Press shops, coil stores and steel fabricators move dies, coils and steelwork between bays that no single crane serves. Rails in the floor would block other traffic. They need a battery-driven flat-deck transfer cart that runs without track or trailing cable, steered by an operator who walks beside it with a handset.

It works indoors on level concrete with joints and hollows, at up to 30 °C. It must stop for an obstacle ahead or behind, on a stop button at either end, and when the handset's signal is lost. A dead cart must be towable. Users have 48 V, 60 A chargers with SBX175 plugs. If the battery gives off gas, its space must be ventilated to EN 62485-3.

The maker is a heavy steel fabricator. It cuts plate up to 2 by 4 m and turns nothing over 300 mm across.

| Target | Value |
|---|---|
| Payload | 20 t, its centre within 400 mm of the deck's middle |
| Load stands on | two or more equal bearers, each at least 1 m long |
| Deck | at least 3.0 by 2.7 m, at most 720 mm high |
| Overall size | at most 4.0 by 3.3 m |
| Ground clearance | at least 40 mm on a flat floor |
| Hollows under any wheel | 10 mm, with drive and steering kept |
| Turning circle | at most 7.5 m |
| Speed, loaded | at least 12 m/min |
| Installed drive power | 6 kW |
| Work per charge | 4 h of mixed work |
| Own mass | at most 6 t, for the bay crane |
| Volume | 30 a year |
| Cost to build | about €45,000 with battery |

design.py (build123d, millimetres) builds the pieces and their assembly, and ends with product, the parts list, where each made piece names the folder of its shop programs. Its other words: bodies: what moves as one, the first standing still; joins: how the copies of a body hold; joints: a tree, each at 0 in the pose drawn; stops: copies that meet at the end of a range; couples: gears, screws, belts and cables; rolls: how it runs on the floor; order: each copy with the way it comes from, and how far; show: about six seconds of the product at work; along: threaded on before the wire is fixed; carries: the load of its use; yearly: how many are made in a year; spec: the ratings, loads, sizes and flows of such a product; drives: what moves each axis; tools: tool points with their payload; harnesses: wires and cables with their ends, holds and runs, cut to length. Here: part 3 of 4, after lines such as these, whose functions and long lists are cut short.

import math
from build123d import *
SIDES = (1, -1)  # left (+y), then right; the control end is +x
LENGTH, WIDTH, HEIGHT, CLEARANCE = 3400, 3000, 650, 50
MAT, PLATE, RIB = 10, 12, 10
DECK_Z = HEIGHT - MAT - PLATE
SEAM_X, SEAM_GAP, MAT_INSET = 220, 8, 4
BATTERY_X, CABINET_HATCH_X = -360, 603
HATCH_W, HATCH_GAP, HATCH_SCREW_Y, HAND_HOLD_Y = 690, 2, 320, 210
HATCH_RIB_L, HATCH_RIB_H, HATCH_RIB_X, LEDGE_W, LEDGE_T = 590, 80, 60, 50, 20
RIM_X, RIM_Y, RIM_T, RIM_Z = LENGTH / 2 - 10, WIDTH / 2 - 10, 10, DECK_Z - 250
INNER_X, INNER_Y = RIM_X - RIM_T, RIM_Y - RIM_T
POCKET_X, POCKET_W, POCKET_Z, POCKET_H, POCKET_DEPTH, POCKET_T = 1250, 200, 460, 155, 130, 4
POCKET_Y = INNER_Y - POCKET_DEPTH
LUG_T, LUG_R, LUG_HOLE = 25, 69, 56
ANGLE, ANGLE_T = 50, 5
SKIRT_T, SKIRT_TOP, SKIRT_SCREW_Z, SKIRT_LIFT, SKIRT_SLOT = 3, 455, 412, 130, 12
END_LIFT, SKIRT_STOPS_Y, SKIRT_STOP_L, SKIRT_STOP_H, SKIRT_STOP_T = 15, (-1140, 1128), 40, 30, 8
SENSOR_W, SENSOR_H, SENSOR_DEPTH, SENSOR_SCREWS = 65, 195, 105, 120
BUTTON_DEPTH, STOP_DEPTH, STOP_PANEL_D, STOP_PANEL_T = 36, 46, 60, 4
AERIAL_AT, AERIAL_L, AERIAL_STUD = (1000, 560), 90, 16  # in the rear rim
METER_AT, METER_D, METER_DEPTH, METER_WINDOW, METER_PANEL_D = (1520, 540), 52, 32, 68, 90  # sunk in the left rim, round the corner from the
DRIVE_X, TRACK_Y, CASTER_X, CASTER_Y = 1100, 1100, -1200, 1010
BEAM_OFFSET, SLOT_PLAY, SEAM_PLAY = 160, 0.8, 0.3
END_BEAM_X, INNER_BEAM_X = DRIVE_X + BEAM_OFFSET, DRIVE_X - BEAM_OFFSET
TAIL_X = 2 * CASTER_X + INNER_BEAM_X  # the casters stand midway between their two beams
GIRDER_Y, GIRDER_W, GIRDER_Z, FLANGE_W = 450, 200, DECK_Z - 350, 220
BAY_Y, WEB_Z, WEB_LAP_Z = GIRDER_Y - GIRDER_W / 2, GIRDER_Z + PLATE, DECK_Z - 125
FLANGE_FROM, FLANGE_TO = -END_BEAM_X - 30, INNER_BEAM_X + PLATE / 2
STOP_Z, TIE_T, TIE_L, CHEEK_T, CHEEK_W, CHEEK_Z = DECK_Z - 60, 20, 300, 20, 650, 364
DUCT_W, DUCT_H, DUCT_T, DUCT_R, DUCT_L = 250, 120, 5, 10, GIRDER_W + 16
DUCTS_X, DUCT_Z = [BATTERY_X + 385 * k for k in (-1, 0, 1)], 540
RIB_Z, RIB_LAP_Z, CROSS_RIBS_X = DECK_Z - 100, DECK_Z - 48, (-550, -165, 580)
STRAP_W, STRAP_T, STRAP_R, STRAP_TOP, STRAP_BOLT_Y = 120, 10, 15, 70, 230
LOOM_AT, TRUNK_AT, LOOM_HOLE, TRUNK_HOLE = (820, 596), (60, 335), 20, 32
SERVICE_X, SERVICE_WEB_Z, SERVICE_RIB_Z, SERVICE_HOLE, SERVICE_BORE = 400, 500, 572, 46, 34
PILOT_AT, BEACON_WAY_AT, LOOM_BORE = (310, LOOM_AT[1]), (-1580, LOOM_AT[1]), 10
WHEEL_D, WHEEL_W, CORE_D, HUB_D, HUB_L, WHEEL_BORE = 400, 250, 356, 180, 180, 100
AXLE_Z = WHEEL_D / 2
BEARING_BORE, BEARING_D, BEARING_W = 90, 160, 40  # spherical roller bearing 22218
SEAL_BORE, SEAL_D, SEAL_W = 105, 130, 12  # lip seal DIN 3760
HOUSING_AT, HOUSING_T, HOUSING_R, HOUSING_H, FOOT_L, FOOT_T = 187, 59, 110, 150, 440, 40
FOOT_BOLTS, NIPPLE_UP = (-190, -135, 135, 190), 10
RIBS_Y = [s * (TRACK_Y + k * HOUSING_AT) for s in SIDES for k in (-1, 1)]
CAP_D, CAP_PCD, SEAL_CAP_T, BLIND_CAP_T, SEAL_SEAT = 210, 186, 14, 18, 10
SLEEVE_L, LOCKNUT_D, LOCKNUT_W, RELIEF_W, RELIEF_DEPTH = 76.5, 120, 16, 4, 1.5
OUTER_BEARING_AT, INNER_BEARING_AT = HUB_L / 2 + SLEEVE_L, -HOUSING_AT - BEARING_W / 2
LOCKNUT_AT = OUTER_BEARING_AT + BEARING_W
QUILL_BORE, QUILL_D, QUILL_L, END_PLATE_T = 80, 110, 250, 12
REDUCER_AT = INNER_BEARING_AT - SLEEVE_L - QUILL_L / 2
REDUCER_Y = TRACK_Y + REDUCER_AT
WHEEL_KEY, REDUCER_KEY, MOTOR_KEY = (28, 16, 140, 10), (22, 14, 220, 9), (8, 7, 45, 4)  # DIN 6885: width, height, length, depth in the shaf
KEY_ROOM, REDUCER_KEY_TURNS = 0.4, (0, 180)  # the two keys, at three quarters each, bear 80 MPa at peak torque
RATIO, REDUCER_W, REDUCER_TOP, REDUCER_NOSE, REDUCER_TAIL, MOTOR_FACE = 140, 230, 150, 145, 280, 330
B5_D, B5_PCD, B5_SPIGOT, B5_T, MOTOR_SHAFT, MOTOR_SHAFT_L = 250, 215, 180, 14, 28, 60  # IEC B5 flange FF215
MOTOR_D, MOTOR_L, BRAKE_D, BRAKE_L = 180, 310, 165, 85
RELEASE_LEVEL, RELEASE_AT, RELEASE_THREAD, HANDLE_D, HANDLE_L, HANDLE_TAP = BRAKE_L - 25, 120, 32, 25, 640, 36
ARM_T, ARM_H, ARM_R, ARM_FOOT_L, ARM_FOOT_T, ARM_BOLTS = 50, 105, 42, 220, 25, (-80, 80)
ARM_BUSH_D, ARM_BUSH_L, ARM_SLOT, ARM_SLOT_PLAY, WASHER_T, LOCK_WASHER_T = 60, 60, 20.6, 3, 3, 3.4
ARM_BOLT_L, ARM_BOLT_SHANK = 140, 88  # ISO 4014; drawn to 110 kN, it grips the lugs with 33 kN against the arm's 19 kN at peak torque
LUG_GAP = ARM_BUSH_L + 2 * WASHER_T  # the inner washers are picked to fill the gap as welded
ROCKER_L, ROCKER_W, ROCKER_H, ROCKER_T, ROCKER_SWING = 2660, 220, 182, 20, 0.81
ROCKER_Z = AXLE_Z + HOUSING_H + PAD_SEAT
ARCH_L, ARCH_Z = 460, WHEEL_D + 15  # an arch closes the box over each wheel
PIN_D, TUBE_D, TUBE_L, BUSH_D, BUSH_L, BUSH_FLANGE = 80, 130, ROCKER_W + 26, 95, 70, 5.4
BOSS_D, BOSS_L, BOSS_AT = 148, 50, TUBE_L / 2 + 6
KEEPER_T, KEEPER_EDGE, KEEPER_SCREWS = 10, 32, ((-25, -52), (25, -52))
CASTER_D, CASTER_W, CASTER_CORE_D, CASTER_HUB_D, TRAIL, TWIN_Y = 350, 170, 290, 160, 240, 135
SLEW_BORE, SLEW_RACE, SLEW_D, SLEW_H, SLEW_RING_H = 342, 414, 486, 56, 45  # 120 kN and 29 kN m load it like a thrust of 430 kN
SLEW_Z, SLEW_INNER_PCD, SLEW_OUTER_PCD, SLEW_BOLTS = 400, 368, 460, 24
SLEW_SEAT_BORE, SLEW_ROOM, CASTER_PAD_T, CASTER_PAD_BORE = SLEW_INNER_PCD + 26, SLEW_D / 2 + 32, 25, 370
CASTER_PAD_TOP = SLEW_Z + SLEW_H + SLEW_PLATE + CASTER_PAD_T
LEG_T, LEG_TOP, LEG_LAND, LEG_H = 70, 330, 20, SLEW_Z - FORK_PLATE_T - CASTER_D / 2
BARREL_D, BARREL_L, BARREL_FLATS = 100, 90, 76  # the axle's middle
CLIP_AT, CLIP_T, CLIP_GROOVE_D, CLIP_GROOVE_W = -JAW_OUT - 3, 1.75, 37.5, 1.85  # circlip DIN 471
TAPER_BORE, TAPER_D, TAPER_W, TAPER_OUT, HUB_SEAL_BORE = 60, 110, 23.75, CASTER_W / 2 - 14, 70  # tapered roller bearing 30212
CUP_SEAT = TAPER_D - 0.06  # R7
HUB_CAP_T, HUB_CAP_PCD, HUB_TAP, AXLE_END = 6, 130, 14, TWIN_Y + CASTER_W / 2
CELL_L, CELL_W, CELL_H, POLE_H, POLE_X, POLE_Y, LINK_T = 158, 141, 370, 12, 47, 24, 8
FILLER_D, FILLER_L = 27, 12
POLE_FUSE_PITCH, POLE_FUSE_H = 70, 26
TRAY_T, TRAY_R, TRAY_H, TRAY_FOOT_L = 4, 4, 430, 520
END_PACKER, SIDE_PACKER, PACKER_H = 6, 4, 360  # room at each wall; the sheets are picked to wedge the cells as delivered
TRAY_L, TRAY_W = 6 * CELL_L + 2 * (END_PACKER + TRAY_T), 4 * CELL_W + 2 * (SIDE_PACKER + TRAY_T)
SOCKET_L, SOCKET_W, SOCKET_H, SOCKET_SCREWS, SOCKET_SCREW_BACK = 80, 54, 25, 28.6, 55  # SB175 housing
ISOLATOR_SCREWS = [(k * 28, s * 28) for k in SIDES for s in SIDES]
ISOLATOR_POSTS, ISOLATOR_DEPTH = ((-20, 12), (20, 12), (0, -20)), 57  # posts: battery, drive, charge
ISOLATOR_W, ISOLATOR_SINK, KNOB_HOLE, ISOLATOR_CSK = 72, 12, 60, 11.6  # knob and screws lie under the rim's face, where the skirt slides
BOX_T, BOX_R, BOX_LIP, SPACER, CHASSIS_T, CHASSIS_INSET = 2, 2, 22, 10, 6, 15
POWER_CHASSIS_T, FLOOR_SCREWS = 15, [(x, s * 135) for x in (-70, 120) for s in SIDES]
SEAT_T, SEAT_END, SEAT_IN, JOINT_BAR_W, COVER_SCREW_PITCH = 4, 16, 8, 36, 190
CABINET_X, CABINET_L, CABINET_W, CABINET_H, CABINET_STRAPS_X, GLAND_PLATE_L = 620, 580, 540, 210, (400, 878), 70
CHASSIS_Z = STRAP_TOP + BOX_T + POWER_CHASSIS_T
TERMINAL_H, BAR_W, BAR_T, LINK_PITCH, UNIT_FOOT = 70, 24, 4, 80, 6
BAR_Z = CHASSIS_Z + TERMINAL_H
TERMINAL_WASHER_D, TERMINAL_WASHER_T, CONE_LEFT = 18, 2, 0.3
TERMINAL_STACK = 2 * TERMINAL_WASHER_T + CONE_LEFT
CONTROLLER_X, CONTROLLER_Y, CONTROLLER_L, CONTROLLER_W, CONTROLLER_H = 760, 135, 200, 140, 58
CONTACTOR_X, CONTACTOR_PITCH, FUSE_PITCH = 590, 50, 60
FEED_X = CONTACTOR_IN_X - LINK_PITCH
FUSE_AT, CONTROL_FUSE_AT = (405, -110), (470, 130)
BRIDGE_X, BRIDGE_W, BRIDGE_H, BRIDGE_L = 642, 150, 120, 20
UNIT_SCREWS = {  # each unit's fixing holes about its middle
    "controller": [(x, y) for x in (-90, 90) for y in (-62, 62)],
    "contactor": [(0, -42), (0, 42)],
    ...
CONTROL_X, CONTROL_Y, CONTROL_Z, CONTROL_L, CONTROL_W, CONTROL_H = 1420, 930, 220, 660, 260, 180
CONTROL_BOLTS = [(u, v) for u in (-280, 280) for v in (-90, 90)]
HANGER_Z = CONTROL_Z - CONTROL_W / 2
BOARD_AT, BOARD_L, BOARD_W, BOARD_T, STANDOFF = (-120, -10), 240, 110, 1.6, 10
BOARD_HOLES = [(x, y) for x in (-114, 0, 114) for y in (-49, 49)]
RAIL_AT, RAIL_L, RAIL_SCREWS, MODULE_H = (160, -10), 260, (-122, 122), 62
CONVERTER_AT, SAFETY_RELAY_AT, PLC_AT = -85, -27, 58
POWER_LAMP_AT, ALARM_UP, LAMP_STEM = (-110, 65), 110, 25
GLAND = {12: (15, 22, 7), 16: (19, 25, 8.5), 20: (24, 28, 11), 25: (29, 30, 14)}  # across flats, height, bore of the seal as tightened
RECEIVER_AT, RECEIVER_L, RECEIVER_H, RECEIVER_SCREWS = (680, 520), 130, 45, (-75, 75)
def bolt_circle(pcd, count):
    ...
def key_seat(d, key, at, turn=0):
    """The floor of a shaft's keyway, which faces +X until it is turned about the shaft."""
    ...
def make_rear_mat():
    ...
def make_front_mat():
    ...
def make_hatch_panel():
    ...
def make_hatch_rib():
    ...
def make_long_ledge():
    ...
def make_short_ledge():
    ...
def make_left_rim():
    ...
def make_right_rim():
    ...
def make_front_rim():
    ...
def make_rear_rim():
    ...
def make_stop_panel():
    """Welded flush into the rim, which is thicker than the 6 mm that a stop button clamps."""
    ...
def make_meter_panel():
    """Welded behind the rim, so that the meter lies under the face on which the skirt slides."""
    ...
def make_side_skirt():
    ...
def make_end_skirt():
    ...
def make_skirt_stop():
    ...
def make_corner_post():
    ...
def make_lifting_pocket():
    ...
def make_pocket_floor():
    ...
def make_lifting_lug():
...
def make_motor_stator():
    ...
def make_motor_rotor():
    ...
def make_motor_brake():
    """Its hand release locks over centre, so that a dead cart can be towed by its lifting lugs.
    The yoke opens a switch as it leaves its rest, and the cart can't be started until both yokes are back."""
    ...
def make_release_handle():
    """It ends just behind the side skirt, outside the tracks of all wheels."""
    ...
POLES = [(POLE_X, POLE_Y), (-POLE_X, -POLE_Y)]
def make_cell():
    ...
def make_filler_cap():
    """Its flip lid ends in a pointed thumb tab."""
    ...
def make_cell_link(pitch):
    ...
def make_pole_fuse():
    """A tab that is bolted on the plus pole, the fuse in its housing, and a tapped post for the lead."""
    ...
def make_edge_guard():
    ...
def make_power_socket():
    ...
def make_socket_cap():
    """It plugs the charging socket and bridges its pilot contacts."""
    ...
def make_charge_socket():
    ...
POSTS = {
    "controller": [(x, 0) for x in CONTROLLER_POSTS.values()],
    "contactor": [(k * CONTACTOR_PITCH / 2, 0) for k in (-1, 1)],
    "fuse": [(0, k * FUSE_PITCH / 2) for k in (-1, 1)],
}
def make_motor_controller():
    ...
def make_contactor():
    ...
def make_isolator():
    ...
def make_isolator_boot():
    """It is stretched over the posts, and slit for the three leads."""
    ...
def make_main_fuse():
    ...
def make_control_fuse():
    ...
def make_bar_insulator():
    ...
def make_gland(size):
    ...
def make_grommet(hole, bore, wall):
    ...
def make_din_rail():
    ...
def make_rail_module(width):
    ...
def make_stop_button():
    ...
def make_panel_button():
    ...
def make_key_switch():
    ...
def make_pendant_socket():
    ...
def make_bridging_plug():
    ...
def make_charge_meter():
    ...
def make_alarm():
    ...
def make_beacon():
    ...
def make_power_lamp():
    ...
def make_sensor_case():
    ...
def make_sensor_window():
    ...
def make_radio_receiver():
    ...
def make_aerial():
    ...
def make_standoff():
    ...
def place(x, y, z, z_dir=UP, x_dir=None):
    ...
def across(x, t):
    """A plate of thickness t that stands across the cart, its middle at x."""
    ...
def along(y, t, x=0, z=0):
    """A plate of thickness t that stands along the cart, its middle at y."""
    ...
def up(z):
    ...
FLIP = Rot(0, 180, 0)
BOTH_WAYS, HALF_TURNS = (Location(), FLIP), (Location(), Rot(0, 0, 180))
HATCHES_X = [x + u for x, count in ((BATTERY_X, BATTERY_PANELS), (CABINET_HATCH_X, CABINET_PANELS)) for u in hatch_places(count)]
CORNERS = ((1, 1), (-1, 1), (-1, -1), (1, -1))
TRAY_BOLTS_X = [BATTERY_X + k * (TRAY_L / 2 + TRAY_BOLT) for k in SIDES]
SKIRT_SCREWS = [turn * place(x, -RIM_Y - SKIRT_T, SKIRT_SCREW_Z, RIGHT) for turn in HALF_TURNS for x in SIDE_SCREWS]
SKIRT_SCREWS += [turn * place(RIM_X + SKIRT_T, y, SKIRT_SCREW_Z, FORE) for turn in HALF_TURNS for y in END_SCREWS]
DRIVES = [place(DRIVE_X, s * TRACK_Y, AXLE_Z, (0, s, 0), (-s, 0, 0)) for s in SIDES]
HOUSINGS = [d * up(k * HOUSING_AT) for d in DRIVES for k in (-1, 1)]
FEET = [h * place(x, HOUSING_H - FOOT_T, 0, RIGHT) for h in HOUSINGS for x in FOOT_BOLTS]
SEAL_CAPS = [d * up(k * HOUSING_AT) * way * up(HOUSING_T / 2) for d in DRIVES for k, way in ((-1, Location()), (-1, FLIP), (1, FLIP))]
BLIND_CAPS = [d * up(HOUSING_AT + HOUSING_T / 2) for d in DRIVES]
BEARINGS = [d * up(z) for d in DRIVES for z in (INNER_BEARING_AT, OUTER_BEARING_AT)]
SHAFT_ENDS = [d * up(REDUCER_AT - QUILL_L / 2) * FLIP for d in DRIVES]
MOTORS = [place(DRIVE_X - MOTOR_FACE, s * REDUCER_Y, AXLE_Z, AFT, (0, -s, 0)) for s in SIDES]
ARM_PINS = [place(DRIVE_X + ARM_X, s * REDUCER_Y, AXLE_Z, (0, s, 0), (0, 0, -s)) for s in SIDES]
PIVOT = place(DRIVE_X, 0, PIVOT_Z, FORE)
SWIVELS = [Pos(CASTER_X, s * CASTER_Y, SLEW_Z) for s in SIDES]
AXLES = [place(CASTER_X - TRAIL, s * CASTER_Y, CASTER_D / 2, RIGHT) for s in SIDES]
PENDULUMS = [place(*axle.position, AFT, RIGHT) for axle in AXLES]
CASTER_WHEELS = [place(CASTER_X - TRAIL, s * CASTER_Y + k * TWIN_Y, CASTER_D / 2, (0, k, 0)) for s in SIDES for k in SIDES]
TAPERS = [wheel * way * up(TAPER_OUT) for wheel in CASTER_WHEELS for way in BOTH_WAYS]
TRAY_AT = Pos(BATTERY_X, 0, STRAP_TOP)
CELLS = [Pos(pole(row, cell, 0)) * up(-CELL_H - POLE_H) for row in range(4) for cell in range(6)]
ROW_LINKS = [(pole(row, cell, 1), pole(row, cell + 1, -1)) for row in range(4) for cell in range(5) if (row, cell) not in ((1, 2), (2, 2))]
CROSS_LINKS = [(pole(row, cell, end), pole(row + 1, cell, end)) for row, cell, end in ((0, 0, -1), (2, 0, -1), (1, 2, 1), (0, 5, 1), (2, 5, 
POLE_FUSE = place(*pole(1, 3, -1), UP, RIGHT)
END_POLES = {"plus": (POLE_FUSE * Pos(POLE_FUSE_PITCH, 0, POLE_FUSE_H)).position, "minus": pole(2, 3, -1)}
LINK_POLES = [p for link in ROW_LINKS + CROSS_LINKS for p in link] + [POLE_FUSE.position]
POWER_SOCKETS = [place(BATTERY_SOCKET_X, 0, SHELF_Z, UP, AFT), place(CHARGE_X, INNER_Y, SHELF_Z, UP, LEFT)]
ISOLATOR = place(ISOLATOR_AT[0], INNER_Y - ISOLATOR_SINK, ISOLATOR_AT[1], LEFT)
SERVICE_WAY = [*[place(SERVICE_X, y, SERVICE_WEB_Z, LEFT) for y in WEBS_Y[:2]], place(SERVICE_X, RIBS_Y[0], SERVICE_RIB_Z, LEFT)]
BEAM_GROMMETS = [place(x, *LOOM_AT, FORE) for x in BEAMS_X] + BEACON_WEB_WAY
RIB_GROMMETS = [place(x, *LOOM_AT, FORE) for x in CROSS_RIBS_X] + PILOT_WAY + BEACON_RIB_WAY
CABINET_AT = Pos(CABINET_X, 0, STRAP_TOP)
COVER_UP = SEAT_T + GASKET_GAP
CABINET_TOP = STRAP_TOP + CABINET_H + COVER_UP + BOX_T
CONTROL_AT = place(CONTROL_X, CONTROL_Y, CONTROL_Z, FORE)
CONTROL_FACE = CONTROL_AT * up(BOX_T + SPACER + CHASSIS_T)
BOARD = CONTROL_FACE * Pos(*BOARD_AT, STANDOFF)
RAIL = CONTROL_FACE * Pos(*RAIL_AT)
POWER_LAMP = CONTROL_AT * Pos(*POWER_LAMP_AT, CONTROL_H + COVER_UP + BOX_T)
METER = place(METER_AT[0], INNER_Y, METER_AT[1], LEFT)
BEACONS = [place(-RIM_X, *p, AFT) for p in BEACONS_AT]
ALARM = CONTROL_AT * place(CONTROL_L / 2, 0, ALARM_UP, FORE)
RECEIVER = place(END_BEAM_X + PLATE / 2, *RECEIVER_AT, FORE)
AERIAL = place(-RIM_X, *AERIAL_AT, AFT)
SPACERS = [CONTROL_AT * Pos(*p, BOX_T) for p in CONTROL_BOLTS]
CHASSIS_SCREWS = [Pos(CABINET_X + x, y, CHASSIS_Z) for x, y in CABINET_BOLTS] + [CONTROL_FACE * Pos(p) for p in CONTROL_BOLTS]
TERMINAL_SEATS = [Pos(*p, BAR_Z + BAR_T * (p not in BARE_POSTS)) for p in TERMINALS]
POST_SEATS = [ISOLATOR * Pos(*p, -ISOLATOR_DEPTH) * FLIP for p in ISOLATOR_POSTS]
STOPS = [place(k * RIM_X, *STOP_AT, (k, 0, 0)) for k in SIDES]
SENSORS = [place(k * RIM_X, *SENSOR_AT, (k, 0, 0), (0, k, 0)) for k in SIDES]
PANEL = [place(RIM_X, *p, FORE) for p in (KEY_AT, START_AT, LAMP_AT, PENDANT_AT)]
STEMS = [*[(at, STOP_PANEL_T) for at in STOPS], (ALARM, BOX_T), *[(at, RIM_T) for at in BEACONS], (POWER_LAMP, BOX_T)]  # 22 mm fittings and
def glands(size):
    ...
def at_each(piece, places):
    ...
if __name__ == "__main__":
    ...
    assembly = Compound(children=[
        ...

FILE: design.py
        *at_each(make_gas_duct(), [along(GIRDER_Y, DUCT_L, x, DUCT_Z + SLOT_PLAY / 2) for x in DUCTS_X]),  # Gas duct
        *at_each(make_girder_flange(), [Pos((FLANGE_FROM + FLANGE_TO) / 2, s * GIRDER_Y, GIRDER_Z) for s in SIDES]),  # Girder flange
        *at_each(make_stop_pad(), [Pos(DRIVE_X, s * GIRDER_Y, STOP_Z) for s in SIDES]),  # Stop pad
        *at_each(make_girder_tie(), [Pos(DRIVE_X + k * (BEAM_OFFSET + (PLATE + TIE_L) / 2), s * GIRDER_Y, STOP_Z) for s in SIDES for k in (-1, 1)]),  # Girder tie
        *at_each(make_pivot_cheek(), [across(DRIVE_X + k * (BEAM_OFFSET - (PLATE + CHEEK_T) / 2), CHEEK_T) for k in SIDES]),  # Pivot cheek
        across(-END_BEAM_X, PLATE) * make_rear_beam(),  # Rear beam-1
        *at_each(make_caster_beam(), [across(x, PLATE) for x in (TAIL_X, -INNER_BEAM_X)]),  # Caster beam
        across(SEAM_X, PLATE) * make_middle_beam(),  # Middle beam-1
        across(INNER_BEAM_X, PLATE) * make_pivot_beam(),  # Pivot beam-1
        across(END_BEAM_X, PLATE) * make_front_beam(),  # Front beam-1
        *at_each(make_left_long_rib(), [along(y, RIB) for y in RIBS_Y[:2]]),  # Left long rib
        *at_each(make_long_rib(), [along(y, RIB) for y in RIBS_Y[2:]]),  # Long rib
        *at_each(make_cross_rib(), [Pos(x, 0) * turn * across(0, RIB) for turn in HALF_TURNS for x in CROSS_RIBS_X]),  # Cross rib
        *at_each(make_caster_pad(), [place(CASTER_X, s * CASTER_Y, CASTER_PAD_TOP - CASTER_PAD_T / 2, (0, 0, -s)) * up(-CASTER_PAD_T / 2) for s in SIDES]),  # Caster pad
        *at_each(make_slew_seat(), [swivel * up(SLEW_H) * Rot(0, 0, 90 * n) for swivel in SWIVELS for n in range(4)]),  # Slew seat
        along(RIM_Y - RIM_T / 2, RIM_T) * make_left_rim(),  # Left rim-1
        along(RIM_T / 2 - RIM_Y, RIM_T) * make_right_rim(),  # Right rim-1
        across(RIM_X - RIM_T / 2, RIM_T) * make_front_rim(),  # Front rim-1
        across(RIM_T / 2 - RIM_X, RIM_T) * make_rear_rim(),  # Rear rim-1
        *at_each(make_stop_panel(), [at * up(-STOP_PANEL_T) for at in STOPS]),  # Stop panel
        METER * up(-STOP_PANEL_T) * make_meter_panel(),  # Meter panel-1
        *at_each(make_corner_post(), [Pos(k * RIM_X, s * RIM_Y) * Rot(0, 0, 90 * n) * place(0, 0, CLEARANCE, RIGHT, UP) for n, (k, s) in enumerate(CORNERS)]),  # Corner post
        *at_each(make_lifting_pocket(), [place(k * POCKET_X, s * (POCKET_Y - POCKET_T), (DECK_Z + POCKET_Z) / 2, (0, s, 0), UP) for k, s in CORNERS]),  # Lifting pocket
        *at_each(make_pocket_floor(), [Pos(k * POCKET_X, s * (INNER_Y + POCKET_Y - POCKET_T) / 2, POCKET_Z - RIB) for k, s in CORNERS]),  # Pocket floor
        *at_each(make_lifting_lug(), [place(k * END_BEAM_X, s * POCKET_Y, POCKET_Z, (s, 0, 0), (0, s, 0)) * up(-LUG_T / 2) for k, s in CORNERS]),  # Lifting lug
        *at_each(make_pivot_boss(), [PIVOT * way * up(BOSS_AT) for way in BOTH_WAYS]),  # Pivot boss
        *at_each(make_cradle_strap(), [Pos(x, 0, STRAP_TOP - STRAP_T) for x in (*TRAY_BOLTS_X, BATTERY_X, *CABINET_STRAPS_X)]),  # Cradle strap
        *at_each(make_long_ledge(), [Pos(BATTERY_X, 0, DECK_Z - LEDGE_T) * turn * Pos(0, BAY_Y - LEDGE_W / 2) for turn in HALF_TURNS]),  # Long ledge
        *at_each(make_short_ledge(), [Pos(CABINET_HATCH_X, 0, DECK_Z - LEDGE_T) * turn * Pos(0, BAY_Y - LEDGE_W / 2) for turn in HALF_TURNS]),  # Short ledge
        *at_each(make_socket_shelf(), [socket * Pos(-SOCKET_L / 2, 0, -RIB) for socket in POWER_SOCKETS]),  # Socket shelf
        *at_each(make_box_hanger(), [place(CONTROL_X, CONTROL_Y + u, (DECK_Z + HANGER_Z) / 2, AFT, UP) for u, _ in CONTROL_BOLTS[::2]]),  # Box hanger
        *at_each(make_hatch_panel(), [Pos(x, 0, DECK_Z) for x in HATCHES_X]),  # Hatch panel
        *at_each(make_hatch_rib(), [up(DECK_Z - HATCH_RIB_H / 2) * across(x + k * HATCH_RIB_X, PLATE) for x in HATCHES_X for k in SIDES]),  # Hatch rib
        *at_each(make_sunk_screw(10, 30), [Pos(x, s * HATCH_SCREW_Y, DECK_Z + PLATE) for x in HATCHES_X for s in SIDES]),  # Hatch screw
        up(HEIGHT - MAT) * make_rear_mat(),  # Rear mat-1
        up(HEIGHT - MAT) * make_front_mat(),  # Front mat-1
        *at_each(make_side_skirt(), [turn * place(0, -RIM_Y, 0, RIGHT) for turn in HALF_TURNS]),  # Side skirt
        *at_each(make_end_skirt(), [across(k * (RIM_X + SKIRT_T / 2), SKIRT_T) for k in SIDES]),  # End skirt
        *at_each(make_skirt_stop(), [place(k * RIM_X, y, RIM_Z - END_LIFT - SKIRT_STOP_H / 2, (-k, 0, 0)) for k in SIDES for y in SKIRT_STOPS_Y]),  # Skirt stop
        *at_each(make_ring(10.5, 30, 2.5), SKIRT_SCREWS),  # Skirt washer
        *at_each(make_hex_bolt(10, 16), [at * up(2.5) for at in SKIRT_SCREWS]),  # Skirt screw

        *at_each(make_drive_core(), DRIVES),  # Drive core
        *at_each(make_drive_tread(), DRIVES),  # Drive tread
        *at_each(make_drive_shaft(), DRIVES),  # Drive shaft
        *at_each(make_key(WHEEL_KEY), [d * key_seat(WHEEL_BORE, WHEEL_KEY, 0).location for d in DRIVES]),  # Wheel key
        *at_each(make_key(REDUCER_KEY), [d * key_seat(QUILL_BORE, REDUCER_KEY, REDUCER_AT, turn).location for d in DRIVES for turn in REDUCER_KEY_TURNS]),  # Reducer key
        *at_each(make_shaft_sleeve(), [d * up(z) for d in DRIVES for z in (INNER_BEARING_AT - SLEEVE_L, HUB_L / 2)]),  # Shaft sleeve
        *at_each(make_roller_inner_ring(), BEARINGS),  # Roller inner ring
        *at_each(make_roller_outer_ring(), BEARINGS),  # Roller outer ring
        *at_each(make_locknut(BEARING_BORE, LOCKNUT_D, LOCKNUT_W), [d * up(LOCKNUT_AT) for d in DRIVES]),  # Shaft locknut
        *at_each(make_bearing_housing(), [h * up(-HOUSING_T / 2) for h in HOUSINGS]),  # Bearing housing
        *at_each(make_ring(21, 37, WASHER_T), FEET),  # Foot washer
        *at_each(make_hex_bolt(20, 70), [at * up(WASHER_T) for at in FEET]),  # Foot bolt
        *at_each(make_seal_cap(), SEAL_CAPS),  # Seal cap

        *at_each(make_lip_seal(SEAL_BORE, SEAL_D), [cap * up(SEAL_SEAT) * FLIP for cap in SEAL_CAPS]),  # Shaft seal
        *at_each(make_hex_bolt(10, 30), [cap * Pos(*p, SEAL_CAP_T) for cap in SEAL_CAPS for p in bolt_circle(CAP_PCD, 4)]),  # Seal cap screw
        *at_each(make_blind_cap(), BLIND_CAPS),  # Blind cap
        *at_each(make_hex_bolt(10, 35), [cap * Pos(*p, BLIND_CAP_T) for cap in BLIND_CAPS for p in bolt_circle(CAP_PCD, 4)]),  # Blind cap screw
        *at_each(make_grease_nipple(), [h * place(HOUSING_R, NIPPLE_UP, 0, FORE) for h in HOUSINGS] + [PIVOT * place(0, -TUBE_D / 2, 0, RIGHT)]),  # Grease nipple
        *at_each(make_reducer_case(), [Pos(DRIVE_X, s * REDUCER_Y, AXLE_Z) for s in SIDES]),  # Reducer case
        *at_each(make_reducer_output(), [d * up(REDUCER_AT) for d in DRIVES]),  # Reducer output
        *at_each(make_reducer_input(), MOTORS),  # Reducer input
        *at_each(make_shaft_end_plate(), SHAFT_ENDS),  # Shaft end plate
        *at_each(make_ring(21.4, 30.7, LOCK_WASHER_T), [end * up(END_PLATE_T) for end in SHAFT_ENDS]),  # Lock washer
        *at_each(make_hex_bolt(20, 50), [end * up(END_PLATE_T + LOCK_WASHER_T) for end in SHAFT_ENDS]),  # Shaft end screw
        *at_each(make_motor_stator(), MOTORS),  # Motor stator
        *at_each(make_motor_rotor(), MOTORS),  # Motor rotor
        *at_each(make_motor_brake(), [m * up(MOTOR_L) for m in MOTORS]),  # Motor brake
        *at_each(make_release_handle(), [m * place(-RELEASE_AT, 0, MOTOR_L + RELEASE_LEVEL, AFT) for m in MOTORS]),  # Release handle
        *at_each(make_key(MOTOR_KEY), [m * key_seat(MOTOR_SHAFT, MOTOR_KEY, -MOTOR_SHAFT_L / 2 - 3).location for m in MOTORS]),  # Motor key
        *at_each(make_hex_bolt(12, 30), [m * Pos(*p, B5_T) for m in MOTORS for p in bolt_circle(B5_PCD, 4)]),  # Motor screw
        *at_each(make_torque_arm(), [pin * up(-ARM_T / 2) for pin in ARM_PINS]),  # Torque arm
        *at_each(make_hex_bolt(16, 50), [pin * place(x, ARM_H - ARM_FOOT_T, 0, RIGHT) for pin in ARM_PINS for x in ARM_BOLTS]),  # Arm screw
        *at_each(make_arm_bush(), ARM_PINS),  # Arm bush
        *at_each(make_ring(21, 37, WASHER_T), [pin * way * up(z) for pin in ARM_PINS for way in BOTH_WAYS for z in (ARM_BUSH_L / 2, LUG_GAP / 2 + PLATE)]),  # Arm washer
        *at_each(make_hex_bolt(20, ARM_BOLT_L), [pin * up(LUG_GAP / 2 + PLATE + WASHER_T) for pin in ARM_PINS]),  # Arm bolt
        *at_each(make_arm_nut(), [pin * FLIP * up(LUG_GAP / 2 + PLATE + WASHER_T) for pin in ARM_PINS]),  # Arm nut

        *at_each(make_rocker_web(), [across(DRIVE_X + k * (ROCKER_W - ROCKER_T) / 2, ROCKER_T) for k in SIDES]),  # Rocker web
        place(DRIVE_X, 0, ROCKER_Z + ROCKER_H - ROCKER_T, UP, LEFT) * make_rocker_flange(),  # Rocker flange-1
        place(DRIVE_X, 0, ROCKER_Z, UP, LEFT) * make_rocker_sole(),  # Rocker sole-1
        *at_each(make_rocker_arch(), [place(DRIVE_X, s * (ROCKER_L - ARCH_L) / 2, ARCH_Z, UP, LEFT) for s in SIDES]),  # Rocker arch
        *at_each(make_bearing_pad(), [place(DRIVE_X, y, ROCKER_Z, DOWN) for y in RIBS_Y]),  # Bearing pad
        *at_each(make_torque_lug(), [along(s * REDUCER_Y + k * (LUG_GAP + PLATE) / 2, PLATE, DRIVE_X, AXLE_Z) for s in SIDES for k in SIDES]),  # Torque lug
        PIVOT * make_pivot_tube(),  # Pivot tube-1
        *at_each(make_pivot_bush(), [PIVOT * way * up(TUBE_L / 2) for way in BOTH_WAYS]),  # Pivot bush
        PIVOT * make_pivot_pin(),  # Pivot pin-1
        PIVOT * up(BOSS_AT + BOSS_L) * make_keeper_plate(),  # Keeper plate-1
        *at_each(make_hex_bolt(10, 25), [PIVOT * Pos(*p, BOSS_AT + BOSS_L + KEEPER_T) for p in KEEPER_SCREWS]),  # Keeper screw
        *at_each(make_slew_outer_ring(), SWIVELS),  # Slew outer ring
        *at_each(make_slew_inner_ring(), SWIVELS),  # Slew inner ring
        *at_each(make_cap_screw(12, 60), [s * Pos(*p, SLEW_H - SLEW_RING_H) * FLIP for s in SWIVELS for p in bolt_circle(SLEW_OUTER_PCD, SLEW_BOLTS)]),  # Pad screw
        *at_each(make_cap_screw(12, 65), [s * Pos(*p, SLEW_RING_H) for s in SWIVELS for p in bolt_circle(SLEW_INNER_PCD, SLEW_BOLTS)]),  # Fork screw
        *at_each(make_fork_plate(), SWIVELS),  # Fork plate
        *at_each(make_fork_leg(), [axle * up(-LEG_T / 2) for axle in AXLES]),  # Fork leg
        *at_each(make_caster_axle(), AXLES),  # Caster axle
        *at_each(make_pendulum_bush(), [pin * way * up(BARREL_FLATS / 2) for pin in PENDULUMS for way in BOTH_WAYS]),  # Pendulum bush
        *at_each(make_pendulum_pin(), PENDULUMS),  # Pendulum pin
        *at_each(make_circlip(), [pin * up(CLIP_AT) for pin in PENDULUMS]),  # Circlip
        *at_each(make_caster_core(), CASTER_WHEELS),  # Caster core
        *at_each(make_caster_tread(), CASTER_WHEELS),  # Caster tread
        *at_each(make_taper_cone(), TAPERS),  # Taper cone
        *at_each(make_taper_cup(), TAPERS),  # Taper cup
        *at_each(make_lip_seal(HUB_SEAL_BORE, CUP_SEAT), [wheel * up(1 - CASTER_W / 2) for wheel in CASTER_WHEELS]),  # Hub seal
        *at_each(make_locknut(TAPER_BORE, 80, 12), TAPERS[::2]),  # Axle locknut
        *at_each(make_hub_cap(), [wheel * up(CASTER_W / 2) for wheel in CASTER_WHEELS]),  # Hub cap
        *at_each(make_hex_bolt(6, 16), [wheel * Pos(*p, CASTER_W / 2 + HUB_CAP_T) for wheel in CASTER_WHEELS for p in bolt_circle(HUB_CAP_PCD, 4)]),  # Hub screw

        TRAY_AT * make_battery_tray(),  # Battery tray-1
        *at_each(make_tray_end(), [TRAY_AT * turn * across((TRAY_L - TRAY_T) / 2, TRAY_T) for turn in HALF_TURNS]),  # Tray end
        *at_each(make_tray_foot(), [TRAY_AT * turn * place(TRAY_L / 2, TRAY_FOOT_L / 2, 0, UP, RIGHT) for turn in HALF_TURNS]),  # Tray foot
        *at_each(make_hex_bolt(10, 16), [Pos(x, s * STRAP_BOLT_Y, STRAP_TOP + ANGLE_T) for x in TRAY_BOLTS_X for s in SIDES]),  # Tray screw
        *at_each(make_cell(), CELLS),  # Cell
        *at_each(make_end_packer(), [TRAY_AT * turn * place(3 * CELL_L, 0, TRAY_T + PACKER_H / 2, FORE) for turn in HALF_TURNS]),  # End packer
        *at_each(make_side_packer(), [TRAY_AT * turn * place(0, 2 * CELL_W, TRAY_T + TRAY_R + PACKER_H / 2, LEFT) for turn in HALF_TURNS]),  # Side packer
        *at_each(make_filler_cap(), [cell * up(CELL_H) * HALF_TURNS[n // 6 % 2] for n, cell in enumerate(CELLS)]),  # Filler cap
        *at_each(make_cell_link(math.hypot(CELL_L - 2 * POLE_X, 2 * POLE_Y)), [place(*(a + b) / 2, UP, tuple(b - a)) for a, b in ROW_LINKS]),  # Cell link
        *at_each(make_cell_link(CELL_W), [place(*(a + b) / 2, UP, LEFT) for a, b in CROSS_LINKS]),  # Row link
        POLE_FUSE * make_pole_fuse(),  # Pole fuse-1
        *at_each(make_pole_bolt(22), [Pos(p) * up(LINK_T) for p in LINK_POLES]),  # Link screw
        *at_each(make_pole_bolt(16), [Pos(p) for p in END_POLES.values()]),  # Pole screw
        TRAY_AT * place((TRAY_L - TRAY_T) / 2, 0, TRAY_H, UP, LEFT) * make_edge_guard(),  # Edge guard-1
        POWER_SOCKETS[0] * make_power_socket(),  # Power socket-1
        POWER_SOCKETS[1] * make_charge_socket(),  # Charge socket-1
        POWER_SOCKETS[1] * make_socket_cap(),  # Socket cap-1
        *at_each(make_cap_screw(6, 35), [s * Pos(*p, SOCKET_H) for s in POWER_SOCKETS for p in socket_screws(-SOCKET_SCREW_BACK)]),  # Socket screw

        CABINET_AT * make_cabinet_body(),  # Cabinet body-1
        CABINET_AT * across((BOX_T - CABINET_L) / 2, BOX_T) * make_cabinet_rear_wall(),  # Cabinet rear wall-1
        CABINET_AT * across((CABINET_L - BOX_T) / 2, BOX_T) * make_cabinet_front_wall(),  # Cabinet front wall-1
        CABINET_AT * up(CABINET_H) * make_cabinet_flange(),  # Cabinet flange-1
        CABINET_AT * Pos(JOINT_AT, 0, CABINET_H) * make_joint_bar(),  # Joint bar-1
        CABINET_AT * up(CABINET_H + SEAT_T) * make_cabinet_gasket(),  # Cabinet gasket-1
        CABINET_AT * up(CABINET_H + COVER_UP) * make_cabinet_lid(),  # Cabinet lid-1
        CABINET_AT * up(CABINET_H + COVER_UP) * make_gland_plate(),  # Gland plate-1
        *at_each(make_cap_screw(4, 10), [Pos(CABINET_X + x, y, CABINET_TOP) for x, y in CABINET_SCREWS]),  # Lid screw
        CABINET_AT * up(BOX_T) * make_power_chassis(),  # Power chassis-1
        *at_each(make_hex_bolt(6, 16), [CABINET_AT * Pos(p) * FLIP for p in FLOOR_SCREWS]),  # Floor screw
        *at_each(make_ring(10.5, 20, SPACER), SPACERS),  # Spacer
        *at_each(make_hex_bolt(10, 30), CHASSIS_SCREWS),  # Chassis screw
        *at_each(make_motor_controller(), [Pos(CONTROLLER_X, s * CONTROLLER_Y, CHASSIS_Z) for s in SIDES]),  # Motor controller
        Pos(CONTACTOR_X, 0, CHASSIS_Z) * make_contactor(),  # Contactor-1
        ISOLATOR * make_isolator(),  # Isolator-1
        *at_each(make_ring(5.3, 10, ISOLATOR_SINK), [ISOLATOR * Pos(p) for p in ISOLATOR_SCREWS]),  # Isolator spacer
        *at_each(make_sunk_screw(5, 30), [ISOLATOR * Pos(*p, ISOLATOR_SINK + RIM_T - 0.2) for p in ISOLATOR_SCREWS]),  # Isolator screw
        ISOLATOR * make_isolator_boot(),  # Isolator boot-1
        *at_each(make_hex_bolt(8, 20), [at * up(TERMINAL_STACK) for at in POST_SEATS]),  # Post screw
        Pos(*FUSE_AT, CHASSIS_Z) * make_main_fuse(),  # Main fuse-1
        Pos(*CONTROL_FUSE_AT, CHASSIS_Z) * make_control_fuse(),  # Control fuse-1
        Pos(BRIDGE_X, 0, CHASSIS_Z + BRIDGE_H) * FLIP * make_cable_bridge(),  # Cable bridge-1
        *at_each(make_cap_screw(5, 16), [Pos(x + u, y + v, CHASSIS_Z + UNIT_FOOT) for unit, x, y in UNITS[:-1] for u, v in UNIT_SCREWS[unit]]),  # Unit screw
        *at_each(make_cap_screw(5, 12), [Pos(BRIDGE_X, v, CHASSIS_Z + BOX_T) for _, v in UNIT_SCREWS["bridge"]]),  # Bridge screw
        *at_each(make_bar_insulator(), [Pos(x, 0, CHASSIS_Z) for x in (MINUS_X, FEED_X)]),  # Bar insulator
        place(FEED_X + LINK_PITCH / 2, 0, BAR_Z, UP, LEFT) * make_link_bar(),  # Link bar-1
        Pos(PLUS_X, 0, BAR_Z) * make_plus_bar(),  # Plus bar-1
        Pos(MINUS_X, 0, BAR_Z) * make_minus_bar(),  # Minus bar-1
        *at_each(make_ring(8.4, TERMINAL_WASHER_D, TERMINAL_WASHER_T), TERMINAL_SEATS + POST_SEATS),  # Terminal washer
        *at_each(make_conical_washer(), [at * up(TERMINAL_WASHER_T) for at in TERMINAL_SEATS + POST_SEATS]),  # Conical washer
        *at_each(make_hex_bolt(8, 20), [at * up(TERMINAL_STACK) for at in TERMINAL_SEATS]),  # Terminal screw
        *at_each(make_gland(12), glands(12).values()),  # Gland M12
        *at_each(make_gland(16), glands(16).values()),  # Gland M16
        *at_each(make_gland(20), glands(20).values()),  # Gland M20
        *at_each(make_gland(25), glands(25).values()),  # Gland M25
        *at_each(make_nut(12, 17, 4), [at * FLIP * up(BOX_T) for at in glands(12).values()]),  # Gland nut M12
        *at_each(make_nut(16, 22, 4), [at * FLIP * up(BOX_T) for at in glands(16).values()]),  # Gland nut M16
        *at_each(make_nut(20, 26, 4), [at * FLIP * up(BOX_T) for at in glands(20).values()]),  # Gland nut M20
        *at_each(make_nut(25, 32, 4), [at * FLIP * up(BOX_T) for at in glands(25).values()]),  # Gland nut M25
        *at_each(make_grommet(LOOM_HOLE, LOOM_BORE, PLATE), BEAM_GROMMETS),  # Beam grommet
        *at_each(make_grommet(LOOM_HOLE, LOOM_BORE, RIB), RIB_GROMMETS),  # Rib grommet
        place(END_BEAM_X, *TRUNK_AT, FORE) * make_grommet(TRUNK_HOLE, 17, PLATE),  # Trunk grommet-1
        *at_each(make_grommet(SERVICE_HOLE, SERVICE_BORE, PLATE), SERVICE_WAY[:2]),  # Service grommet
        SERVICE_WAY[2] * make_grommet(SERVICE_HOLE, SERVICE_BORE, RIB),  # Service rib grommet-1

        CONTROL_AT * make_control_box(),  # Control box-1
        CONTROL_AT * across((BOX_T - CONTROL_L) / 2, BOX_T) * make_box_gland_wall(),  # Box gland wall-1
        CONTROL_AT * across((CONTROL_L - BOX_T) / 2, BOX_T) * make_box_alarm_wall(),  # Box alarm wall-1
        CONTROL_AT * up(CONTROL_H) * make_box_flange(),  # Box flange-1
        CONTROL_AT * up(CONTROL_H + SEAT_T) * make_door_gasket(),  # Door gasket-1
        CONTROL_AT * up(CONTROL_H + COVER_UP) * make_box_door(),  # Box door-1
        *at_each(make_cap_screw(4, 10), [CONTROL_AT * Pos(*p, CONTROL_H + COVER_UP + BOX_T) for p in DOOR_SCREWS]),  # Door screw
        CONTROL_FACE * up(-CHASSIS_T) * make_control_chassis(),  # Control chassis-1
        BOARD * make_relay_board(),  # Relay board-1
        *at_each(make_standoff(), [BOARD * Pos(*p, -STANDOFF) for p in BOARD_HOLES]),  # Standoff
        *at_each(make_cap_screw(3, 6), [BOARD * Pos(*p, BOARD_T) for p in BOARD_HOLES]),  # Board screw
        RAIL * make_din_rail(),  # DIN rail-1
        *at_each(make_cap_screw(5, 8), [RAIL * Pos(x, 0, 1) for x in RAIL_SCREWS]),  # Rail screw
        RAIL * Pos(CONVERTER_AT, 0) * make_rail_module(53),  # Converter-1
        RAIL * Pos(SAFETY_RELAY_AT, 0) * make_rail_module(45),  # Safety relay-1
        RAIL * Pos(PLC_AT, 0) * make_rail_module(108),  # PLC-1
        METER * make_charge_meter(),  # Charge meter-1
        METER * FLIP * up(STOP_PANEL_T) * make_ring(METER_D, METER_D + 10, 8),  # Meter nut-1
        ALARM * make_alarm(),  # Alarm-1
        *at_each(make_beacon(), BEACONS),  # Beacon
        POWER_LAMP * make_power_lamp(),  # Power lamp-1
        RECEIVER * make_radio_receiver(),  # Radio receiver-1
        *at_each(make_cap_screw(5, 12), [RECEIVER * Pos(x, 0, 4) for x in RECEIVER_SCREWS]),  # Receiver screw
        AERIAL * make_aerial(),  # Aerial-1
        *at_each(make_stop_button(), STOPS),  # Stop button
        *at_each(make_nut(22, 27, 4), [at * FLIP * up(wall) for at, wall in STEMS]),  # Panel nut M22
        PANEL[0] * make_key_switch(),  # Key switch-1
        PANEL[1] * make_panel_button(),  # Start button-1
        PANEL[2] * make_panel_button(),  # Ready lamp-1
        PANEL[3] * make_pendant_socket(),  # Pendant socket-1
        PANEL[3] * make_bridging_plug(),  # Bridging plug-1
        *at_each(make_nut(16, 19, 3), [at * FLIP * up(RIM_T) for at in (*PANEL, AERIAL)]),  # Panel nut M16
        *at_each(make_sensor_case(), SENSORS),  # Obstacle sensor
        *at_each(make_sensor_window(), SENSORS),  # Sensor window
        *at_each(make_cap_screw(6, 20), [s * Pos(0, k * SENSOR_SCREWS / 2, -RIM_T) * FLIP for s in SENSORS for k in SIDES]),  # Sensor screw
    ])


# ---------------------------------------------------------------- list of pieces

S235, S355, DC01, C45, CRMO = "mild steel S235", "structural steel S355", "steel DC01", "steel C45", "alloy steel 42CrMo4"
ALUMINIUM = "aluminium 6061-T6"
YELLOW, DARK, GREY, BLACK = "#f5c000 paint", "dark grey paint", "light grey paint", "black paint"


def made(material, finish, *names):
    return {name: {"folder": name.lower().replace(" ", "_"), "material": material, "finish": finish} for name in names}


def bought(name, finish, material, grams, *threads):
    return {"bought": name, "finish": finish, "material": material, "grams": grams, **({"threads": sum(threads, [])} if threads else {})}


def thread(male, d, pitch, z0, z1, points=((0, 0),)):
    return [{"male": male, "d": d, "pitch": pitch, "from": [*p, z0], "to": [*p, z1]} for p in points]


def thread_along_x(male, d, pitch, x0, x1, points):
    return [{"male": male, "d": d, "pitch": pitch, "from": [x0, *p], "to": [x1, *p]} for p in points]


def post_threads(points):
    return thread(False, 8, 1.25, TERMINAL_H, TERMINAL_H - 19, points)


MOTOR = "brushless DC brake motor 48 V 3 kW 1500 rpm, Hall sensors, spring-applied brake 30 N m with locking hand release and its positive-opening NC switch, flange B5"
REDUCER = f"helical-bevel reducer {RATIO}:1, 5000 N m, hollow shaft 80 with two keyways"  # the drive peaks at 4800 N m, the brake at 4670
ROLLER, TAPER = "spherical roller bearing 22218, 90 x 160 x 40", "tapered roller bearing 30212, 60 x 110 x 23.75"
SLEW = "sealed four-point slewing bearing 342 x 486 x 56, static thrust 520 kN"
CELL = "flooded lead-acid traction cell 2 V 400 Ah"
SENSOR = "infrared obstacle sensor 24 V 2 W, 0.3 to 3 m"
# Bolts are of class 8.8, those of the housing feet and torque arms 10.9. They go in with medium threadlocker, but for the electric terminals,
# and for the hatch and skirt screws, which come out for service and are greased.
STANDARD = {
    "Hatch screw": "ISO10642 M10x30", "Skirt screw": "ISO4017 M10x16", "Foot bolt": "ISO4017 M20x70", "Seal cap screw": "ISO4017 M10x30",
    "Blind cap screw": "ISO4017 M10x35", "Shaft end screw": "ISO4017 M20x50", "Motor screw": "ISO4017 M12x30", "Arm screw": "ISO4017 M16x50",
    "Arm nut": "ISO7040 M20", "Keeper screw": "ISO4017 M10x25", "Pad screw": "ISO4762 M12x60",
    "Fork screw": "ISO4762 M12x65", "Hub screw": "ISO4017 M6x16", "Tray screw": "ISO4017 M10x16", "Floor screw": "ISO4017 M6x16",
    "Socket screw": "ISO4762 M6x35", "Lid screw": "ISO4762 M4x10", "Chassis screw": "ISO4017 M10x30",
    "Unit screw": "ISO4762 M5x16", "Terminal screw": "ISO4017 M8x20", "Door screw": "ISO4762 M4x10", "Board screw": "ISO4762 M3x6",
    "Rail screw": "ISO4762 M5x8", "Receiver screw": "ISO4762 M5x12", "Sensor screw": "ISO4762 M6x20", "Bridge screw": "ISO4762 M5x12",
    "Isolator screw": "ISO10642 M5x30", "Post screw": "ISO4017 M8x20", "Foot washer": "ISO7089 M20", "Arm washer": "ISO7089 M20",
}
PIECES = {
    **made(S235, YELLOW, "Rear deck plate", "Front deck plate", "Cross rib", "Left rim", "Right rim", "Front rim", "Rear rim", "Corner post",
           "Lifting pocket", "Cradle strap", "Long ledge", "Short ledge", "Socket shelf", "Box hanger", "Gas duct", "Stop panel", "Meter panel",
           "Hatch panel", "Hatch rib", "Side skirt", "End skirt", "Skirt stop"),
    **made(S355, YELLOW, "Girder web", "Girder flange", "Stop pad", "Rear beam", "Caster beam", "Middle beam", "Pivot beam", "Front beam",
           "Girder tie", "Pivot cheek", "Long rib", "Pocket floor", "Lifting lug", "Caster pad", "Pivot boss",
           "Left girder web", "Left long rib", "Slew seat"),
    **made(S355, DARK, "Bearing housing", "Torque arm", "Rocker web", "Rocker flange", "Rocker sole", "Pivot tube", "Bearing pad", "Torque lug",
           "Rocker arch", "Fork plate", "Fork leg"),
    **made(C45, "zinc steel", "Seal cap", "Blind cap", "Hub cap", "Shaft end plate"),
    **made(C45, "steel", "Shaft sleeve"),
    **made(CRMO, "steel", "Drive shaft", "Caster axle", "Pivot pin", "Pendulum pin"),
    **made("cast steel", DARK, "Drive core", "Caster core"),
    **made("rubber", "#b5651d plastic", "Drive tread", "Caster tread"),
    **made("rubber NR", "black rubber", "Rear mat", "Front mat"),
    **made("phosphor bronze", "bronze", "Pivot bush"),
    **made(S235, "zinc steel", "Keeper plate", "Control chassis", "Joint bar"),
    **made(ALUMINIUM, "aluminium", "Power chassis"),
    **made(ALUMINIUM, "red paint", "Release handle"),
    **made(S235, GREY, "Cabinet flange", "Box flange"),
    **made("foam", "black rubber", "Cabinet gasket", "Door gasket"),
    **made("PP", "black plastic", "End packer", "Side packer"),
    **made(S235, BLACK, "Battery tray", "Tray end", "Tray foot"),
    **made(DC01, GREY, "Cabinet body", "Cabinet rear wall", "Cabinet front wall", "Cabinet lid", "Gland plate", "Cable bridge", "Control box",
           "Box gland wall", "Box alarm wall", "Box door"),
    **made("copper", "copper", "Link bar", "Plus bar", "Minus bar"),
    **made("FR4", "green plastic", "Relay board"),
    **{name: {"bought": size} for name, size in STANDARD.items()},
    "Skirt washer": bought("large washer ISO 7093 10.5 x 30 x 2.5", "zinc steel", "steel", 12),
    "Lock washer": bought("wedge-lock washer pair 21.4 x 30.7 x 3.4", "zinc steel", "steel", 10),
    "Terminal washer": bought("hardened flat washer 8.4 x 18 x 2", "zinc steel", "steel", 3),
    "Conical washer": bought("conical spring washer DIN 6796 8.4 x 18 x 2", "zinc steel", "steel", 3),
    "Arm bolt": bought("hexagon bolt with plain shank, ISO 4014, M20 x 140", "zinc steel", "steel", 410, thread(True, 20, 2.5, -ARM_BOLT_SHANK, -ARM_BOLT_L)),
    "Pendulum bush": bought("flanged bronze bush with graphite plugs 40 x 50 x 40, flange 65 x 5", "bronze", "bronze", 290),
    "Circlip": {**bought("circlip DIN 471 40 x 1.75", "blackened steel", "spring steel", 6), "flexible": True},
    "Wheel key": bought("parallel key DIN 6885 A 28 x 16 x 140", "steel", "steel", 470),
    "Reducer key": bought("parallel key DIN 6885 A 22 x 14 x 220", "steel", "steel", 520),
    "Motor key": bought("parallel key DIN 6885 A 8 x 7 x 45", "steel", "steel", 19),
    "Roller inner ring": bought(ROLLER, "steel", "steel", 2200),
    "Roller outer ring": bought(ROLLER, "steel", "steel", 1200),
    "Taper cone": bought(TAPER, "steel", "steel", 600),
    "Taper cup": bought(TAPER, "steel", "steel", 290),
    "Slew inner ring": bought(SLEW, "blackened steel", "steel", 13000),
    "Slew outer ring": bought(SLEW, "blackened steel", "steel", 16000),
    "Shaft locknut": bought("self-locking shaft nut KMK 18, M90 x 2", "steel", "steel", 520, thread(False, BEARING_BORE, 2, 0, LOCKNUT_W)),
    "Axle locknut": bought("self-locking shaft nut KMK 12, M60 x 2", "steel", "steel", 180, thread(False, TAPER_BORE, 2, 0, 12)),
    "Shaft seal": bought("lip seal DIN 3760 105 x 130 x 12", "black rubber", "rubber NBR", 75),
    "Hub seal": bought("lip seal DIN 3760 70 x 110 x 12", "black rubber", "rubber NBR", 80),
    "Grease nipple": bought("grease nipple DIN 71412 A M8", "zinc steel", "steel", 5, thread(True, 8, 1.25, 0, -6)),
    "Arm bush": bought("bonded rubber bush in steel sleeves 20 x 60 x 50/60", "black rubber", "steel", 680),
    "Reducer case": bought(REDUCER, "#3b5f8a paint", "cast iron", 105000, thread_along_x(False, 16, 2, REDUCER_NOSE, REDUCER_NOSE - 28, [(0, z) for z in ARM_BOLTS]),
                           thread_along_x(False, 12, 1.75, -MOTOR_FACE, 18 - MOTOR_FACE, bolt_circle(B5_PCD, 4))),
    "Reducer output": bought(REDUCER, "steel", "steel", 28000),
    "Reducer input": bought(REDUCER, "steel", "steel", 3000),
    "Motor stator": bought(MOTOR, BLACK, "aluminium", 25000),
    "Motor rotor": bought(MOTOR, "steel", "steel", 11000),
    "Motor brake": bought(MOTOR, "zinc steel", "steel", 6000, thread_along_x(True, 16, 2, -RELEASE_AT, -RELEASE_AT - RELEASE_THREAD, [(0, RELEASE_LEVEL)])),
    "Cell": bought(CELL, "#15806a plastic", "PP", 23500, thread(False, 10, 1.5, CELL_H + POLE_H, CELL_H - 8, POLES),
                   thread(False, FILLER_D, 3, CELL_H, CELL_H - 2 * FILLER_L)),
    "Filler cap": bought(CELL, "#f0c060 plastic", "PP", 15, thread(True, FILLER_D, 3, 0, -FILLER_L)),
    "Cell link": bought("insulated cell connector 70 mm2 x 80", "black plastic", "copper", 90),
    "Row link": bought("insulated cell connector 70 mm2 x 141", "black plastic", "copper", 140),
    "Link screw": bought("insulated pole bolt M10 x 22 with sealing head", "black plastic", "steel", 26, thread(True, 10, 1.5, 0, -22)),
    "Pole screw": bought("insulated pole bolt M10 x 16 with sealing head", "black plastic", "steel", 23, thread(True, 10, 1.5, 0, -16)),
    "Pole fuse": bought("ignition-protected fuse 80 V 200 A in an insulated pole holder", "red plastic", "PBT-GF30", 160,
                        thread(False, 10, 1.5, POLE_FUSE_H, POLE_FUSE_H - 20, [(POLE_FUSE_PITCH, 0)])),
    "Edge guard": bought("edge trim for 4 mm sheet, 240 long", "black rubber", "rubber EPDM", 30),
    "Power socket": bought("battery connector SB175, 175 A, with contacts", "grey plastic", "PC", 160),
    "Charge socket": bought("charging connector SBX175, 175 A, with two pilot contacts", "grey plastic", "PC", 170),
    "Socket cap": bought("dust cap for SBX175 with pilot bridge", "black rubber", "rubber EPDM", 20),
    "Isolator spacer": bought("spacer sleeve 5.3 x 10 x 12", "zinc steel", "steel", 5),
    "Isolator boot": bought("terminal boot 72 x 72", "black rubber", "rubber EPDM", 55),
    "Spacer": bought("spacer sleeve 10.5 x 20 x 10", "zinc steel", "steel", 18),

    "Motor controller": bought("brushless motor controller 48 V, 80 A, limited to 150 A, CAN, precharge, torque-off input, low-side brake driver", "black plastic", "aluminium", 2300, post_threads(POSTS["controller"])),
    "Contactor": bought("sealed main contactor 48 V 250 A, coil 24 V 12 W, with mirror contact", "black plastic", "PBT-GF30", 900, post_threads(POSTS["contactor"])),
    "Isolator": bought("battery isolator switch 80 V 250 A, drive - off - charge, panel mount", "red plastic", "PBT-GF30", 300,
                       thread(False, 8, 1.25, -ISOLATOR_DEPTH, 19 - ISOLATOR_DEPTH, ISOLATOR_POSTS), thread(False, 5, 0.8, 0, -14, ISOLATOR_SCREWS)),
    "Main fuse": bought("fuse 80 V 175 A in its holder", "black plastic", "PBT-GF30", 220, post_threads(POSTS["fuse"])),
    "Control fuse": bought("blade fuse 58 V 5 A in its holder", "black plastic", "PA6", 30),
    "Bar insulator": bought("standoff insulator M8 x 70 with M6 stud", "red plastic", "bakelite", 90, post_threads([(0, 0)]), thread(True, 6, 1, 0, -12)),
    **{f"Gland M{d}": bought(f"cable gland M{d} x 1.5 for {span} mm", "grey plastic", "PA6", d / 2, thread(True, d, 1.5, 0, -8))
       for d, span in zip(GLAND, ("3.5 to 7", "4.5 to 10", "7 to 13", "9 to 17"))},
    **{f"Gland nut M{d}": bought(f"gland locknut M{d} x 1.5", "grey plastic", "PA6", 2, thread(False, d, 1.5, 0, 4)) for d in GLAND},
    "Beam grommet": bought("grommet 10 x 20 for a 12 mm wall", "black rubber", "rubber EPDM", 7),
    "Rib grommet": bought("grommet 10 x 20 for a 10 mm wall", "black rubber", "rubber EPDM", 6),
    "Trunk grommet": bought("grommet 17 x 32 for a 12 mm wall", "black rubber", "rubber EPDM", 15),
    "Service grommet": bought("grommet 34 x 46 for a 12 mm wall", "black rubber", "rubber EPDM", 10),
    "Service rib grommet": bought("grommet 34 x 46 for a 10 mm wall", "black rubber", "rubber EPDM", 9),
    "Standoff": bought("hexagon pillar M3 x 10, male and female", "brass", "brass", 2, thread(True, 3, 0.5, 0, -6), thread(False, 3, 0.5, STANDOFF, STANDOFF - 7)),
    "DIN rail": bought("top-hat rail EN 60715 35 x 7.5 x 260", "zinc steel", "steel", 90),
    "Converter": bought("DC/DC converter 48 V to 24 V 60 W with rail clip", "grey plastic", "PC", 220),
    "Safety relay": bought("safety relay 24 V 2.5 W, two channels, monitored start, 3 force-guided contacts 6 A, with rail clip", "yellow plastic", "PC", 280),
    "PLC": bought("PLC 24 V 5 W, 12 inputs, 4 outputs, CAN, with rail clip", "dark grey plastic", "PC", 300),
    "Charge meter": bought("battery charge meter 48 V, 52 mm", "#30e060 plastic", "PC", 70, thread(True, METER_D, 1.5, 0, -20)),
    "Meter nut": bought("meter ring nut M52 x 1.5", "black plastic", "PA6", 8, thread(False, METER_D, 1.5, 0, 8)),
    "Alarm": bought("sounder with flashing LED 24 V 3 W, stem 22", "red plastic", "PC", 150, thread(True, 22, 1, 0, -LAMP_STEM)),
    "Beacon": bought("flashing LED beacon 24 V 1.5 W, stem 22 with M12 socket", "red plastic", "PC", 90, thread(True, 22, 1, 0, -LAMP_STEM)),
    "Power lamp": bought("green LED dome lamp 24 V 0.5 W, stem 22", "#30e060 plastic", "PC", 40, thread(True, 22, 1, 0, -LAMP_STEM)),
    "Radio receiver": bought("radio remote receiver 24 V 2 W with two monitored stop relays and SMA socket", "orange plastic", "ABS", 400),
    "Aerial": bought("stub aerial 433 MHz, stud M16 x 1 with SMA socket", "black plastic", "ABS", 90, thread(True, 16, 1, 0, -AERIAL_STUD)),
    "Stop button": bought("latching emergency stop switch 22 mm, 2 NC, 24 V 3 A, tabs 2.8", "red plastic", "PA6", 70, thread(True, 22, 1, 0, -STOP_DEPTH)),
    "Key switch": bought("key switch 16 mm, 48 V 5 A, tabs 2.8", "stainless steel", "brass", 35, thread(True, 16, 1, 0, -BUTTON_DEPTH)),
    "Start button": bought("push button switch 16 mm, 1 NO, 24 V 3 A, tabs 2.8", "stainless steel", "brass", 25, thread(True, 16, 1, 0, -BUTTON_DEPTH)),
    "Ready lamp": bought("LED indicator 16 mm, 24 V 0.4 W, tabs 2.8", "dark grey plastic", "brass", 20, thread(True, 16, 1, 0, -BUTTON_DEPTH)),
    "Pendant socket": bought("panel socket M16, 14 pins, with leads", "dark grey plastic", "brass", 20, thread(True, 16, 1, 0, -BUTTON_DEPTH), thread(True, 16, 0.75, 2, 8)),
    "Bridging plug": bought("bridging plug M16, 14 pins", "dark grey plastic", "brass", 12, thread(False, 16, 0.75, 3, 8)),
    "Panel nut M22": bought("panel nut M22 x 1", "brass", "brass", 8, thread(False, 22, 1, 0, 4)),
    "Panel nut M16": bought("panel nut M16 x 1", "brass", "brass", 3, thread(False, 16, 1, 0, 3)),
    "Obstacle sensor": bought(SENSOR, "#1088e0 paint", "aluminium", 1100, thread(False, 6, 1, 0, 14, [(0, k * SENSOR_SCREWS / 2) for k in SIDES])),
    "Sensor window": bought(SENSOR, "#4a2428 plastic", "PC", 35),
}


# ---------------------------------------------------------------- joins and order of assembly


def copies(name, count, lot=1):
    """The copies of the lot-th set of count."""
    return [f"{name}-{(lot - 1) * count + k + 1}" for k in range(count)]


def each(n, *names):
    return [f"{name}-{n}" for name in names]


def join(how, first, *others):
    return [[first, other, how] for other in others]


def put(names, way=None, travel=100):
    step = {"put": [names] if isinstance(names, str) else names}
    return {**step, "from": list(way), "travel": travel} if way else step


def group(name, *steps):
    return {"group": name, "steps": list(steps)}


DECKS = each(1, "Rear deck plate", "Front deck plate")
BEAMS = ["Caster beam-1", "Rear beam-1", "Caster beam-2", "Middle beam-1", "Pivot beam-1", "Front beam-1"]
WEBS, LONG_RIBS = copies("Left girder web", 2) + copies("Girder web", 2), copies("Left long rib", 2) + copies("Long rib", 2)
END_RIMS, SIDE_RIMS = each(1, "Front rim", "Rear rim"), each(1, "Left rim", "Right rim")
